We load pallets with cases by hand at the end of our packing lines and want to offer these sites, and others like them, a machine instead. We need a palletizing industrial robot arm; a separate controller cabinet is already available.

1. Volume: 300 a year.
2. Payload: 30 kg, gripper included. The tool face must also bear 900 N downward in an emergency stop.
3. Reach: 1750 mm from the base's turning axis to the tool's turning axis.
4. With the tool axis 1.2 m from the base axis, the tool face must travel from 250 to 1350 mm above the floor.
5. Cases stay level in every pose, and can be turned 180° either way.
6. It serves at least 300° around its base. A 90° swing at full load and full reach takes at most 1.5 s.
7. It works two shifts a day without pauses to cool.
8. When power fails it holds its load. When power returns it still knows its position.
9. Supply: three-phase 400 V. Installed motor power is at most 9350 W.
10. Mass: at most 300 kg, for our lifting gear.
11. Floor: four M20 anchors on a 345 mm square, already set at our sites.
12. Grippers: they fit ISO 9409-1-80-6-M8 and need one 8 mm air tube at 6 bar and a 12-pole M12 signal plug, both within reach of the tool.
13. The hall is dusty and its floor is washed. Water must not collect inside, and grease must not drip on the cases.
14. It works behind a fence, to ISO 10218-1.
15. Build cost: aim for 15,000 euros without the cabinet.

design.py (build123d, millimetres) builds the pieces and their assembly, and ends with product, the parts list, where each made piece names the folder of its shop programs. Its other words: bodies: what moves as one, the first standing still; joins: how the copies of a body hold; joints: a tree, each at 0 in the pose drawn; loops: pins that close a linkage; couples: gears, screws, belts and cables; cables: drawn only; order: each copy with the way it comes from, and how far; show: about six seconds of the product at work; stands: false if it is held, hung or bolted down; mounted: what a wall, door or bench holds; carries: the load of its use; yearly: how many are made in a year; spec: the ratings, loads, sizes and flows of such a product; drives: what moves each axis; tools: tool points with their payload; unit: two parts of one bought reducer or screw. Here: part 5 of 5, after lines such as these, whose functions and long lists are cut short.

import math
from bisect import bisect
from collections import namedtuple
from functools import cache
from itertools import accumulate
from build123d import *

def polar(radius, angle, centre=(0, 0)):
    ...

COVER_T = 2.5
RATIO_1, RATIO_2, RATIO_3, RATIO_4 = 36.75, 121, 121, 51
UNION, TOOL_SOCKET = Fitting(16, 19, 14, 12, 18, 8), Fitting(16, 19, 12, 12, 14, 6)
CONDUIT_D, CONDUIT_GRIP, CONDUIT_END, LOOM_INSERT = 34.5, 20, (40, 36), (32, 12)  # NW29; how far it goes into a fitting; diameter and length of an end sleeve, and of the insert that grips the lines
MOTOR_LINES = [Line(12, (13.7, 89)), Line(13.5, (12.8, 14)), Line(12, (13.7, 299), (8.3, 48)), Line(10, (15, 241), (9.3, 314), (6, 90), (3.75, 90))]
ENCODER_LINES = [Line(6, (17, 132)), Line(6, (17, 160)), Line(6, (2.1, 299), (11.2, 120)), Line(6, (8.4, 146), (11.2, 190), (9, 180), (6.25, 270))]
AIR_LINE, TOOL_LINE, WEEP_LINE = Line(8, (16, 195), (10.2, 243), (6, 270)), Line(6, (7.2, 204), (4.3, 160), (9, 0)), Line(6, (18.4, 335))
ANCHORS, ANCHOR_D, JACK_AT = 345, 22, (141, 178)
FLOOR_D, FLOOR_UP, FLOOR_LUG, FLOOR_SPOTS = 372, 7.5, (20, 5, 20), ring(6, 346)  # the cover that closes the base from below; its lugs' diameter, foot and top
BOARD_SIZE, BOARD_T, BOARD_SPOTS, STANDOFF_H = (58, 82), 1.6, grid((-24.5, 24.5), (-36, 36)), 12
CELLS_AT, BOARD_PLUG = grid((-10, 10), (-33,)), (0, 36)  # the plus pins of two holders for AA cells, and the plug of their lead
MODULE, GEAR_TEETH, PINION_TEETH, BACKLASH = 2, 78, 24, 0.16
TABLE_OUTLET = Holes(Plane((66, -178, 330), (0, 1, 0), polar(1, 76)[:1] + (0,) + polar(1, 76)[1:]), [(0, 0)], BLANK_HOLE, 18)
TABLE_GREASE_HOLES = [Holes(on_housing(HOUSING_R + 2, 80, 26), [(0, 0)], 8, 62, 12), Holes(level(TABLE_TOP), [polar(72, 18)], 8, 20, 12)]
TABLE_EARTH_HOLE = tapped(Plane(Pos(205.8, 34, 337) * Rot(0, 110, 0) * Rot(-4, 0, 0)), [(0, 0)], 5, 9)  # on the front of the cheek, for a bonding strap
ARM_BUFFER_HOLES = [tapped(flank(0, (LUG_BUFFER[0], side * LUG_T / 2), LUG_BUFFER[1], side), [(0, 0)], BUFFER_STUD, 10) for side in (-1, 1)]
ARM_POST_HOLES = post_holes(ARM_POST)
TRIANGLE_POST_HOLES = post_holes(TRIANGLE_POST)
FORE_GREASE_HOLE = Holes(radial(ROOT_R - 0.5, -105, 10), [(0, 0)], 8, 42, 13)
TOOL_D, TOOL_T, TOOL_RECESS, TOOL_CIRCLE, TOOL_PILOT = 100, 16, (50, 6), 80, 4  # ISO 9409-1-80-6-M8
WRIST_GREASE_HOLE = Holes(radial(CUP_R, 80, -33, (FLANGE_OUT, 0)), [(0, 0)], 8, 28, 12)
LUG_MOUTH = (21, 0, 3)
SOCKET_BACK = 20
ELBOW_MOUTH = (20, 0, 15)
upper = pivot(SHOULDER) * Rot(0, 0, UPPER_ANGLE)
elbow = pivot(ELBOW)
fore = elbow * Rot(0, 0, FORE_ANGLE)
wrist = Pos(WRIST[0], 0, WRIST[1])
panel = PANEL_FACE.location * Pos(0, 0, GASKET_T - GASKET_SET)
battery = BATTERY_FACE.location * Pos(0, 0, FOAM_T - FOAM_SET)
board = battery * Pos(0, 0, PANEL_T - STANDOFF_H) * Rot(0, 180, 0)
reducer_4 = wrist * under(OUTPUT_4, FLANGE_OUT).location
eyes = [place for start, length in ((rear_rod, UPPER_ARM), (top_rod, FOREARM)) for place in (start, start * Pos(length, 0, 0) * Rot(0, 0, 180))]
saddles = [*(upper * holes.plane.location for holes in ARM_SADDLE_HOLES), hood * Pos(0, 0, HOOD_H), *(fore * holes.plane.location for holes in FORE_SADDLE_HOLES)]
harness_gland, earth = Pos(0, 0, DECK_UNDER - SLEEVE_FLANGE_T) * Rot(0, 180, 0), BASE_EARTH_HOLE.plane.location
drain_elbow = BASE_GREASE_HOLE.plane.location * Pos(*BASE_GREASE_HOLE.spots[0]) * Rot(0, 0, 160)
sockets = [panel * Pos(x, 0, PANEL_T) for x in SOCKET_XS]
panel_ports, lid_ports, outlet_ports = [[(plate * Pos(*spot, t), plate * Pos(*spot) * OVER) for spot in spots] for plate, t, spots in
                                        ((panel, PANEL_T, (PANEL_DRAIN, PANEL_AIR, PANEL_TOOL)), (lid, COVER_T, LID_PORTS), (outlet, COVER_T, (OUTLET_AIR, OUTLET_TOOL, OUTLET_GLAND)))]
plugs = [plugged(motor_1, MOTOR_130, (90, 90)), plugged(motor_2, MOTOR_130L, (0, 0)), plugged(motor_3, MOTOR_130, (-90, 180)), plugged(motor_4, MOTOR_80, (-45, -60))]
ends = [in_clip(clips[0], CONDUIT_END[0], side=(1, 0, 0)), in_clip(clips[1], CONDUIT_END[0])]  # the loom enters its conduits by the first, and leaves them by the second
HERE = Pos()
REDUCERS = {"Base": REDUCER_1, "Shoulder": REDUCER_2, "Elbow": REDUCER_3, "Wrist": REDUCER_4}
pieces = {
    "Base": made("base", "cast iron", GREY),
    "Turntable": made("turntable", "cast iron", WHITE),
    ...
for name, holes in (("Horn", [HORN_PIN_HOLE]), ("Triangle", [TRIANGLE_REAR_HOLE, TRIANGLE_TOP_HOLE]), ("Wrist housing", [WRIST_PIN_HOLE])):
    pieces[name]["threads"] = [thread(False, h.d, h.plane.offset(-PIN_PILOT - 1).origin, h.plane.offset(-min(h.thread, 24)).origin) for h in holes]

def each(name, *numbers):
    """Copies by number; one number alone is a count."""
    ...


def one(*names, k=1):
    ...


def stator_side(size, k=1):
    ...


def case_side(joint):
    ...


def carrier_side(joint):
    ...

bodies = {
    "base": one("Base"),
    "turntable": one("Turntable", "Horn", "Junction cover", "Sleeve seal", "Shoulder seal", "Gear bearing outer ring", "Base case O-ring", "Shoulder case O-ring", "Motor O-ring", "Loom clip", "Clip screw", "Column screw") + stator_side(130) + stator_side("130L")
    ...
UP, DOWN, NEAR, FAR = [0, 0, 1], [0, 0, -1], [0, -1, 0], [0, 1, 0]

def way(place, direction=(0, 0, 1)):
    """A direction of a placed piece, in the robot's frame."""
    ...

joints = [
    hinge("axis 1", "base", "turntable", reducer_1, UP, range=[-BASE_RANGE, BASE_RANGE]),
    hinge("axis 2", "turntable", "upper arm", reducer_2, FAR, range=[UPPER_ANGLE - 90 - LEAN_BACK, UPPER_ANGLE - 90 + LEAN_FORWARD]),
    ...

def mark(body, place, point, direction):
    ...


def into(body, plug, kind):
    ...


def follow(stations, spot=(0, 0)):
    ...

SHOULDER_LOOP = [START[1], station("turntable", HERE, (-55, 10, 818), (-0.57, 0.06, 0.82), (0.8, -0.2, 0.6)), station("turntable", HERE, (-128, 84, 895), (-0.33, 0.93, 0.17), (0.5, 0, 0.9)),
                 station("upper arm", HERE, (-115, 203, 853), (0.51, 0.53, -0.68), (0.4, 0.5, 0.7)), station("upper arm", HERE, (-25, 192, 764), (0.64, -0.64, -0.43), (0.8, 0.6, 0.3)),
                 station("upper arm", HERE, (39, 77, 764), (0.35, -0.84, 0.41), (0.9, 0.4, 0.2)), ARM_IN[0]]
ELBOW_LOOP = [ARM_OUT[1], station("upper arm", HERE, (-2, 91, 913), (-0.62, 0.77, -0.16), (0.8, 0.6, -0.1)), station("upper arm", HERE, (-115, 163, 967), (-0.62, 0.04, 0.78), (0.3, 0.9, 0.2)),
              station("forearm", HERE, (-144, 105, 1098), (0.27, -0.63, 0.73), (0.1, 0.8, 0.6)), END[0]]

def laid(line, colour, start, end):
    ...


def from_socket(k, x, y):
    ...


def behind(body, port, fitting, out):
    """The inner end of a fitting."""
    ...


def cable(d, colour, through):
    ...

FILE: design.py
# The cabinet is left out. It holds the main breaker, the four drives, which trip on overload, the 24 V supply, the brake relays, the safety-rated axis limit, and a two-channel stop circuit that cuts the drives and drops the brakes.
# Rails: motor phases, 3 x 400 V from each drive; brakes, 24 V 3.5 A in all from the brake relays; encoders, 5 V 0.15 A each from its own drive; gripper, 24 V 1.5 A from the cabinet; backup, 3.6 V 0.4 mA from the battery board.
# Axis 1: drive 1, 7 A (21 A peak), and brake 1, 0.9 A: cable 1 (4 x 1.5 + 2 x 0.75 mm2) from the power socket. Encoder 1: cable 5 (3 pairs: 5 V, data, backup) from the signal socket.
# Axis 2: drive 2, 10 A (30 A peak), and brake 2, 1.2 A: cable 2 (4 x 2.5 + 2 x 0.75 mm2). Encoder 2: cable 6.
# Axis 3: drive 3, 7 A (21 A peak), and brake 3, 0.9 A: cable 3 (4 x 1.5 + 2 x 0.75 mm2). Encoder 3: cable 7.
# Axis 4: drive 4, 2.5 A (7.5 A peak), and brake 4, 0.5 A: cable 4 (4 x 0.75 + 2 x 0.5 mm2). Encoder 4: cable 8.
# Gripper: line 9 is its air, 6 bar in a polyurethane tube 8 x 5; cable 10 (12 x 0.14 mm2) takes 24 V and 0 V on two cores each, four outputs and four inputs. Both end on the forearm's outlet plate.
# Cable 11 (4 pairs) takes the brake pairs from the motor cables to the signal socket. Cable 12 (4 pairs, with a service loop) joins J1 of the battery board to the encoders' backup pairs there.
# The power socket's 12 poles are the phases; the motors' earth cores and screens go to its earth frame, which cable 13 (2.5 mm2) bonds to the base.
# The signal socket uses 28 of its 42 poles: 8 for the brakes, and for each encoder 2 for its supply, 2 for its data and 1 for its screen, which runs unbroken to the plug's shell.
# Line 14 is the drain tube of the base reducer, and 15 the weep tube that leads water from the sleeve out through the floor; 16 and 17 are the conduits.
# The harness is drawn in with bare crimp contacts, and the plugs' housings are put on afterwards.
cables = [
    laid(MOTOR_LINES[0], "black", from_socket(0, 0, 8), [mark("turntable", HERE, (-15, 100, 657), FAR), mark("turntable", HERE, (-21, 205, 520), (0, 0.2, -1)), into("turntable", plugs[0][0], "power")]),
    laid(MOTOR_LINES[1], "black", from_socket(0, 0, -24), [mark("turntable", HERE, (6, 95, 658), (0.1, 1, 0)), into("turntable", plugs[1][0], "power")]),
    laid(MOTOR_LINES[2], "black", from_socket(0, 0, -8), [mark("forearm", fore, (-58, 92, -52), (1, 0.5, 0)), into("forearm", plugs[2][0], "power")]),
    laid(MOTOR_LINES[3], "black", from_socket(0, 0, 24), [into("wrist", plugs[3][0], "small power")]),
    laid(ENCODER_LINES[0], "dark grey", from_socket(1, 0, 12), [mark("turntable", HERE, (-26, 82, 638), FAR), into("turntable", plugs[0][1], "signal")]),
    laid(ENCODER_LINES[1], "dark grey", from_socket(1, 0, 24), [mark("turntable", HERE, (-36, 80, 650), (0, 1, 0.5)), mark("turntable", HERE, (5, 170, 650), (0.55, 0.8, -0.4)), into("turntable", plugs[1][1], "signal")]),
    laid(ENCODER_LINES[2], "dark grey", from_socket(1, 0, -12), [mark("forearm", fore, (-95, 68, -100), (0.3, 0.2, -1)), into("forearm", plugs[2][1], "signal")]),
    laid(ENCODER_LINES[3], "dark grey", from_socket(1, 0, 0), [into("wrist", plugs[3][1], "signal")]),
    laid(AIR_LINE, "blue", behind("base", panel_ports[1], UNION, -1), [behind("forearm", outlet_ports[0], UNION, 1)]),
    laid(TOOL_LINE, "dark grey", behind("base", panel_ports[2], TOOL_SOCKET, -1), [behind("forearm", outlet_ports[1], TOOL_SOCKET, 1)]),
    cable(6, "black", [from_socket(0, 7, -29), mark("base", panel, (-18, -29, -48), (1, 0, 0)), mark("base", sockets[1], (-7, -29, -SOCKET_BACK), UP)]),
    cable(5, "dark grey", [mark("base", board, (*BOARD_PLUG, BOARD_T + 8), UP), mark("base", HERE, (-205, 35, 135), (0.3, -1, 0)), mark("base", HERE, (-225, -35, 125), (-1, -0.3, 0)), mark("base", sockets[1], (10, 24, -SOCKET_BACK), UP)]),
    cable(4, "green", [from_socket(0, -12, -28), mark("base", HERE, (-170, 70, 60), (1, -0.2, 0.1)), mark("base", HERE, (-80, 66, 66), (1, 0.2, 0.1)), mark("base", HERE, (-58, 66, 87), (0.1, -0.2, 1)), mark("base", earth, LUG_MOUTH, (-1, 0, 0))]),
    cable(8, "white", [mark("base", drain_elbow, ELBOW_MOUTH, (1, 0, 0)), mark("base", HERE, (-190, -60, 60), (-1, -0.1, -0.3)), behind("base", panel_ports[0], UNION, 1)]),
    cable(WEEP_LINE.d, "white", [mark("base", HERE, (*polar(*WEEP_LINE.harness), z), DOWN) for z in (harness_gland.position.Z, FLOOR_UP - COVER_T)]),
    *(cable(CONDUIT_D, "black", follow(loop)) for loop in (SHOULDER_LOOP, ELBOW_LOOP)),
]


# ---------------------------------------------------------------- assembly
def put(copies, direction, travel):
    return {"put": copies, "from": direction, "travel": travel}


def first(copies):
    return {"put": copies}


def unit(joint):
    return case_side(joint) + carrier_side(joint) + one("Base reducer input", "Input bearing inner ring", "Input bearing outer ring") * (joint == "Base")


def reducer_group(joint, out, *more):
    return {"group": f"{joint} reducer", "steps": [first(unit(joint)), {"put": one(f"{joint} case O-ring"), "in_place": "opened"}, put(one(f"{joint} face O-ring"), out, 10), put(one(f"{joint} dowel"), out, 20), *more]}


def rod_group(name, k):
    along = way(eyes[2 * k - 2], (1, 0, 0))
    back = [-v for v in along]
    return {"group": name, "steps": [first(one(name)), put(one("Rod nut", k=k), back, 60), put(one("Left rod nut", k=k), along, 60), put(one("Rod end", "Rod end ball", k=k), back, 40), put(one("Left rod end", "Left rod end ball", k=k), along, 40)]}


def motor_group(joint, size, k, washer, screw, out):
    """A motor with its reducer's input gear screwed on: the two go in and come out together."""
    return {"group": f"{joint} motor", "steps": [first(stator_side(size, k) + one(f"Servo {size} rotor", k=k)), put(one(f"{joint} reducer input"), out, 60), put([washer], out, 20), put([screw], out, 45)]}


def fitted(fittings, nuts, out):
    """Fittings go into a plate from outside, and their nuts on from inside."""
    return [put(fittings, out, 25), put(nuts, [-v for v in out], 25)]


def buffered(name, first_copy, place, groups):
    return [put(one(name, k=k), way(place * holes.plane.location), 20) for k, holes in enumerate(groups, first_copy)]


# The base is held by its anchor holes in a roll-over stand until its floor cover is on; the turntable is lowered onto it by an eyebolt.
OUT_OF_PANEL, OUT_OF_BOX, INTO_BOX = way(panel), way(battery), way(battery, DOWN)
order = [
    first(one("Base")),
    put(one("Base buffer"), NEAR, 20), put(one("Base buffer", k=2), FAR, 20), put(each("Deck plug", 3), UP, 80), put(one("Drain elbow"), DOWN, 120),
    put(one("Earth lug"), DOWN, 120), put(one("Earth screw"), DOWN, 130),
    reducer_group("Base", DOWN, put(one("Centre gear"), UP, 20), put(each("Gear screw", 6), UP, 40), put(one("Gear bearing inner ring", "Gear bearing outer ring"), UP, 20)),
    {"group": "turret", "steps": [first(one("Turntable")), put(one("Sleeve seal"), DOWN, 110), put(["@Base reducer"], DOWN, 100), put(each("Base case screw", 14), DOWN, 50)]},
    put(["@turret"], UP, 100), put(each("Base output screw", 9), DOWN, 120),
    {"group": "sleeve", "steps": [first(one("Cable sleeve")), {"put": one("Sleeve O-ring"), "in_place": "opened"}, put(one("Cable bush"), UP, 25)]},
    put(["@sleeve"], DOWN, 290), put(each("Sleeve screw", 4), DOWN, 120), put(one("Harness gland"), DOWN, 120), put(one("Grease nipple", k=2), UP, 420),
    put(one("Floor cover"), DOWN, 20), put(each("Floor screw", 6), DOWN, 20),
    {"group": "base motor", "steps": [first(stator_side(130) + one("Servo 130 rotor")), put(one("Pinion"), DOWN, 60), put(one("End washer"), DOWN, 10), put(one("Pinion screw"), DOWN, 25)]},
    put(one("Motor O-ring"), UP, 400), put(["@base motor"], UP, 420), put(each("Base motor screw", 4), UP, 420), put(one("Grease nipple"), list(TABLE_GREASE_HOLES[0].plane.z_dir), 20),
    put(one("Shoulder seal"), FAR, 30),
    reducer_group("Shoulder", NEAR),
    put(["@Shoulder reducer"], NEAR, 100), put(each("Shoulder case screw", 16), NEAR, 70),
    motor_group("Shoulder", "130L", 1, "Input washer-1", "Input screw-1", NEAR), put(["@Shoulder motor"], FAR, 180), put(each("Shoulder motor screw", 4), FAR, 270),
    put(one("Horn dowel"), UP, 20), put(one("Horn diamond pin"), UP, 20), put(one("Horn"), UP, 30), put(each("Horn screw", 4), UP, 70), put(one("Column screw"), list(TABLE_EARTH_HOLE.plane.z_dir), 15),
    {"group": "upper arm", "steps": [first(one("Upper arm")), *buffered("Arm buffer", 1, upper, ARM_BUFFER_HOLES), *buffered("Link buffer", 1, upper, ARM_POST_HOLES),
                                     put(one("Grease nipple", k=3), NEAR, 20), put(one("Vent plug"), way(upper, (1, 0, 0)), 20)]},
    put(["@upper arm"], NEAR, 80), put(each("Shoulder washer", 24), NEAR, 30), put(each("Shoulder output screw", 24), NEAR, 70),
    reducer_group("Elbow", NEAR),
    motor_group("Elbow", 130, 2, "Input washer-2", "Input screw-2", NEAR),
    {"group": "forearm", "steps": [first(one("Forearm")), put(one("Elbow seal"), FAR, 30), put(["@Elbow reducer"], NEAR, 110), put(each("Elbow case screw", 16), NEAR, 50),
                                   put(["@Elbow motor"], FAR, 110), put(each("Elbow motor screw", 4), FAR, 210),
                                   put(one("Grease nipple", k=4), way(fore * FORE_GREASE_HOLE.plane.location), 20)]},
    put(["@forearm"], FAR, 40), put(one("Elbow pin"), NEAR, 40), put(each("Elbow output screw", 12), NEAR, 90),
    put(one("Bearing shield"), NEAR, 70), put(one("Pivot bearing cone", "Pivot bearing cup"), NEAR, 70),
    reducer_group("Wrist", DOWN),
    motor_group("Wrist", 80, 1, "Wrist input washer-1", "Wrist input screw-1", DOWN),
    {"group": "wrist", "steps": [first(one("Wrist housing")), put(one("Wrist seal"), UP, 40), put(["@Wrist reducer"], DOWN, 50), put(each("Wrist case screw", 16), DOWN, 60),
                                 put(["@Wrist motor"], UP, 290), put(each("Wrist motor screw", 4), UP, 250),
                                 put(one("Grease nipple", k=5), way(wrist * WRIST_GREASE_HOLE.plane.location), 20),
                                 put(one("Tool flange"), DOWN, 20), put(each("Flange screw", 12), DOWN, 30), put(one("Vent plug", k=2), DOWN, 20), put(one("Rod pin", k=4), NEAR, 30)]},
    put(["@wrist"], [1, 0, 0], 100), put(one("Wrist shaft"), NEAR, 150), put(one("Shaft set screw"), way(fore, (0, 1, 0)), 30),
    put(one("Spacer"), NEAR, 40), put(one("Spacer", k=2), FAR, 40), put(one("Bearing shield", k=2), NEAR, 30), put(one("Bearing shield", k=3), FAR, 30),
    put(one("Pivot bearing cone", "Pivot bearing cup", k=3), NEAR, 30), put(one("Pivot bearing cone", "Pivot bearing cup", k=4), FAR, 30), put(one("Shim"), NEAR, 10), put(one("Shim", k=2), FAR, 10),
    put(one("Bearing cap"), NEAR, 20), put(each("Wrist cap screw", 6), NEAR, 20), put(one("Bearing cap", k=2), FAR, 20), put(each("Wrist cap screw", 7, 12), FAR, 20),
    rod_group("Top rod", 2),
    {"group": "triangle", "steps": [first(one("Triangle")), put(one("Rod pin", k=2), NEAR, 30), put(one("Rod pin", k=3), FAR, 30), put(one("Pin cover"), NEAR, 10), put(each("Pin cover screw", 3), NEAR, 20),
                                    *buffered("Link buffer", 3, elbow, TRIANGLE_POST_HOLES), put(one("Triangle screw"), UP, 20),
                                    put(["@Top rod"], FAR, 50), put(one("Pin washer", k=3), FAR, 20), put(one("Pin nut", k=3), FAR, 20)]},
    put(["@triangle"], NEAR, 100), put(one("Pivot bearing cone", "Pivot bearing cup", k=2), NEAR, 50), put(one("Lock nut"), NEAR, 30), put(one("Elbow cap"), NEAR, 20), put(each("Cap screw", 6), NEAR, 20), put(each("Cap plug", 2), NEAR, 15),
    put(one("Rod pin"), NEAR, 30),
    rod_group("Rear rod", 1), put(["@Rear rod"], NEAR, 50),
    put(each("Pin washer", 2) + one("Pin washer", k=4), NEAR, 20), put(each("Pin nut", 2) + one("Pin nut", k=4), NEAR, 20),
    put(one("Harness clamp"), FAR, 40), put(each("Loom clip", 2), FAR, 20), put(one("Wrist clip"), FAR, 20), put(each("Clip screw", 4), FAR, 20),
    put(one("Conduit end"), UP, 40), put(one("Loom insert"), UP, 40), put(one("Conduit end", k=2), way(ends[1], DOWN), 40), put(one("Loom insert", k=4), way(ends[1], DOWN), 40),
    *[put(one(name, k=k), way(plug), 15) for name, k, plug in [*(("Power plug", k + 1, plugs[k][0]) for k in range(3)), *(("Small plug", k + 1, plugs[k][1]) for k in range(4)), ("Wrist plug", 1, plugs[3][0])]],
    {"group": "arm lid", "steps": [first(one("Arm lid")), *fitted(each("Conduit fitting", 2), each("Conduit nut", 2), FAR), put(each("Loom insert", 2, 3), FAR, 40)]},
    {"group": "outlet plate", "steps": [first(one("Outlet plate")), *fitted(["Air union-2", *one("Tool socket", "Cable gland")], each("Union nut", 4, 5) + one("Gland nut"), FAR)]},
    put(["@arm lid"], FAR, 20), put(each("Lid screw", 8), FAR, 20), put(one("Hatch"), FAR, 10), put(["@outlet plate"], FAR, 25), put(each("Hatch screw", 8), FAR, 20), put(one("Grommet"), FAR, 15),
    put(one("Cable hood"), NEAR, 20), put(each("Hood screw", 4), NEAR, 50), put(each("Hose saddle", 3), NEAR, 20), put(each("Saddle screw", 6), NEAR, 20),
    put(each("Hose saddle", 4, 5), way(saddles[3]), 20), put(each("Saddle screw", 7, 10), way(saddles[3]), 20),
    put(one("Junction cover"), NEAR, 10), put(each("Junction screw", 6), NEAR, 20), put(one("Blank plug"), NEAR, 15), put(one("Blank plug", k=2), list(TABLE_OUTLET.plane.z_dir), 15),
    {"group": "battery cover", "steps": [first(one("Battery cover")), put(each("Standoff", 4), OUT_OF_BOX, 20), put(one("Battery board"), INTO_BOX, 20), put(each("Board screw", 4), INTO_BOX, 20)]},
    put(one("Battery gasket"), OUT_OF_BOX, 10), put(["@battery cover"], OUT_OF_BOX, 40), put(each("Battery screw", 4), OUT_OF_BOX, 20),
    {"group": "connector plate", "steps": [first(one("Connector plate")), *fitted(one("Drain union", "Air union", "Tool inlet"), each("Union nut", 3), OUT_OF_PANEL),
                                           put(one("Bulkhead socket", "Signal socket"), OUT_OF_PANEL, 30), put(each("Socket screw", 8), OUT_OF_PANEL, 40)]},
    put(one("Gasket"), OUT_OF_PANEL, 10), put(["@connector plate"], OUT_OF_PANEL, 40), put(each("Plate screw", 6), OUT_OF_PANEL, 20),
]

product = {
    "name": "Four-axis palletizing robot, 30 kg, 1750 mm",
    "yearly": 300,
    "pieces": pieces,
    "bodies": bodies,
    "joins": [["Sleeve seal-1", "Turntable-1", "press"], ["Shoulder seal-1", "Turntable-1", "press"], ["Elbow seal-1", "Forearm-1", "press"], ["Wrist seal-1", "Wrist housing-1", "press"],
              ["Gear bearing inner ring-1", "Centre gear-1", "press"], ["Blank plug-1", "Junction cover-1", "press"], ["Blank plug-2", "Turntable-1", "press"],
              *[[dowel, "Turntable-1", "press"] for dowel in one("Horn dowel", "Horn diamond pin")], *[[standoff, "Battery cover-1", "press"] for standoff in each("Standoff", 4)],
              *[[f"{joint} dowel-1", f"{joint} reducer carrier-1", "press"] for joint in REDUCERS], ["Cable bush-1", "Cable sleeve-1", "press"], ["Grommet-1", "Hatch-1", "snap"],
              *[[f"Conduit end-{k}", f"Loom clip-{k}", "clamp"] for k in (1, 2)],
              *[[insert, seat, "press"] for insert, seat in zip(each("Loom insert", 4), ("Conduit end-1", *each("Conduit fitting", 2), "Conduit end-2"))]],
    "joints": joints,
    "loops": [{"between": ["rear rod", "triangle"], "at": list(eyes[1].position), "axis": NEAR}, {"between": ["top rod", "wrist"], "at": list(eyes[3].position), "axis": NEAR}],
    "couples": [
        {"follows": "centre gear", "drive": "axis 1", "ratio": -RATIO_1, "between": ["Base reducer input-1", "Base reducer carrier-1"], "unit": True},
        {"follows": "base rotor", "drive": "centre gear", "ratio": -GEAR_TEETH / PINION_TEETH, "between": ["Pinion-1", "Centre gear-1"]},
        {"follows": "shoulder rotor", "drive": "axis 2", "ratio": RATIO_2, "between": ["Shoulder reducer input-1", "Shoulder reducer carrier-1"], "unit": True},
        {"follows": "elbow rotor", "drive": "axis 3", "ratio": -RATIO_3, "between": ["Elbow reducer input-1", "Elbow reducer carrier-1"], "unit": True},
        {"follows": "wrist rotor", "drive": "axis 4", "ratio": RATIO_4, "between": ["Wrist reducer input-1", "Wrist reducer carrier-1"], "unit": True},
    ],
    # Each rating is the motor's torque through the gearing at 85%, or the reducer's own if that is less.
    # The controller lengthens its ramps with load and reach, so that the base bearing's tilting moment stays under 2450 N m; an emergency stop gives 3600 of the 4900 that it bears for a moment.
    "drives": [
        {"joint": "axis 1", "by": ["Servo 130 stator-1", "Servo 130 rotor-1"], "rated": 780, "peak": 2300, "speed": 150, "brake": True},
        {"joint": "axis 2", "by": ["Servo 130L stator-1", "Servo 130L rotor-1"], "rated": 1225, "peak": 3060, "speed": 150, "brake": True},
        {"joint": "axis 3", "by": ["Servo 130 stator-2", "Servo 130 rotor-2"], "rated": 412, "peak": 1030, "speed": 148, "brake": True},
        {"joint": "axis 4", "by": ["Servo 80 stator-1", "Servo 80 rotor-1"], "rated": 104, "peak": 310, "speed": 300, "brake": True},
    ],
    "tools": [{"on": "Tool flange-1", "at": list((reducer_4 * Pos(0, 0, TOOL_T)).position), "payload_kg": 30}],
    "carries": [{"on": ["Tool flange-1"], "newtons": 300}],
    "cables": cables,
    "order": order,
    "show": [
        {"move": {"axis 1": -70, "axis 2": 30, "axis 3": -10}, "seconds": 1},
        {"move": {"axis 2": 55, "axis 3": -15}, "seconds": 0.7},
        {"move": {"axis 2": 20, "axis 3": 0}, "seconds": 0.7},
        {"move": {"axis 1": 100, "axis 4": 180}, "seconds": 1.5},
        {"move": {"axis 2": 72, "axis 3": 20}, "seconds": 0.9},
        {"move": {"axis 2": 25, "axis 3": 10}, "seconds": 0.7},
        {"move": {"axis 1": 0, "axis 2": 0, "axis 3": 0, "axis 4": 0}, "seconds": 1},
    ],
    "stands": False,
    "mounted": ["Base-1"],
    "spec": {"grams": 250000, "volts": 400, "watts": 9350, "loads": [{"on": "Tool flange-1", "newtons": 900, "way": DOWN}], "mates": [["Tool flange-1", f"PCD {TOOL_CIRCLE}"], ["Base-1", f"holes {ANCHORS}"]]},
}
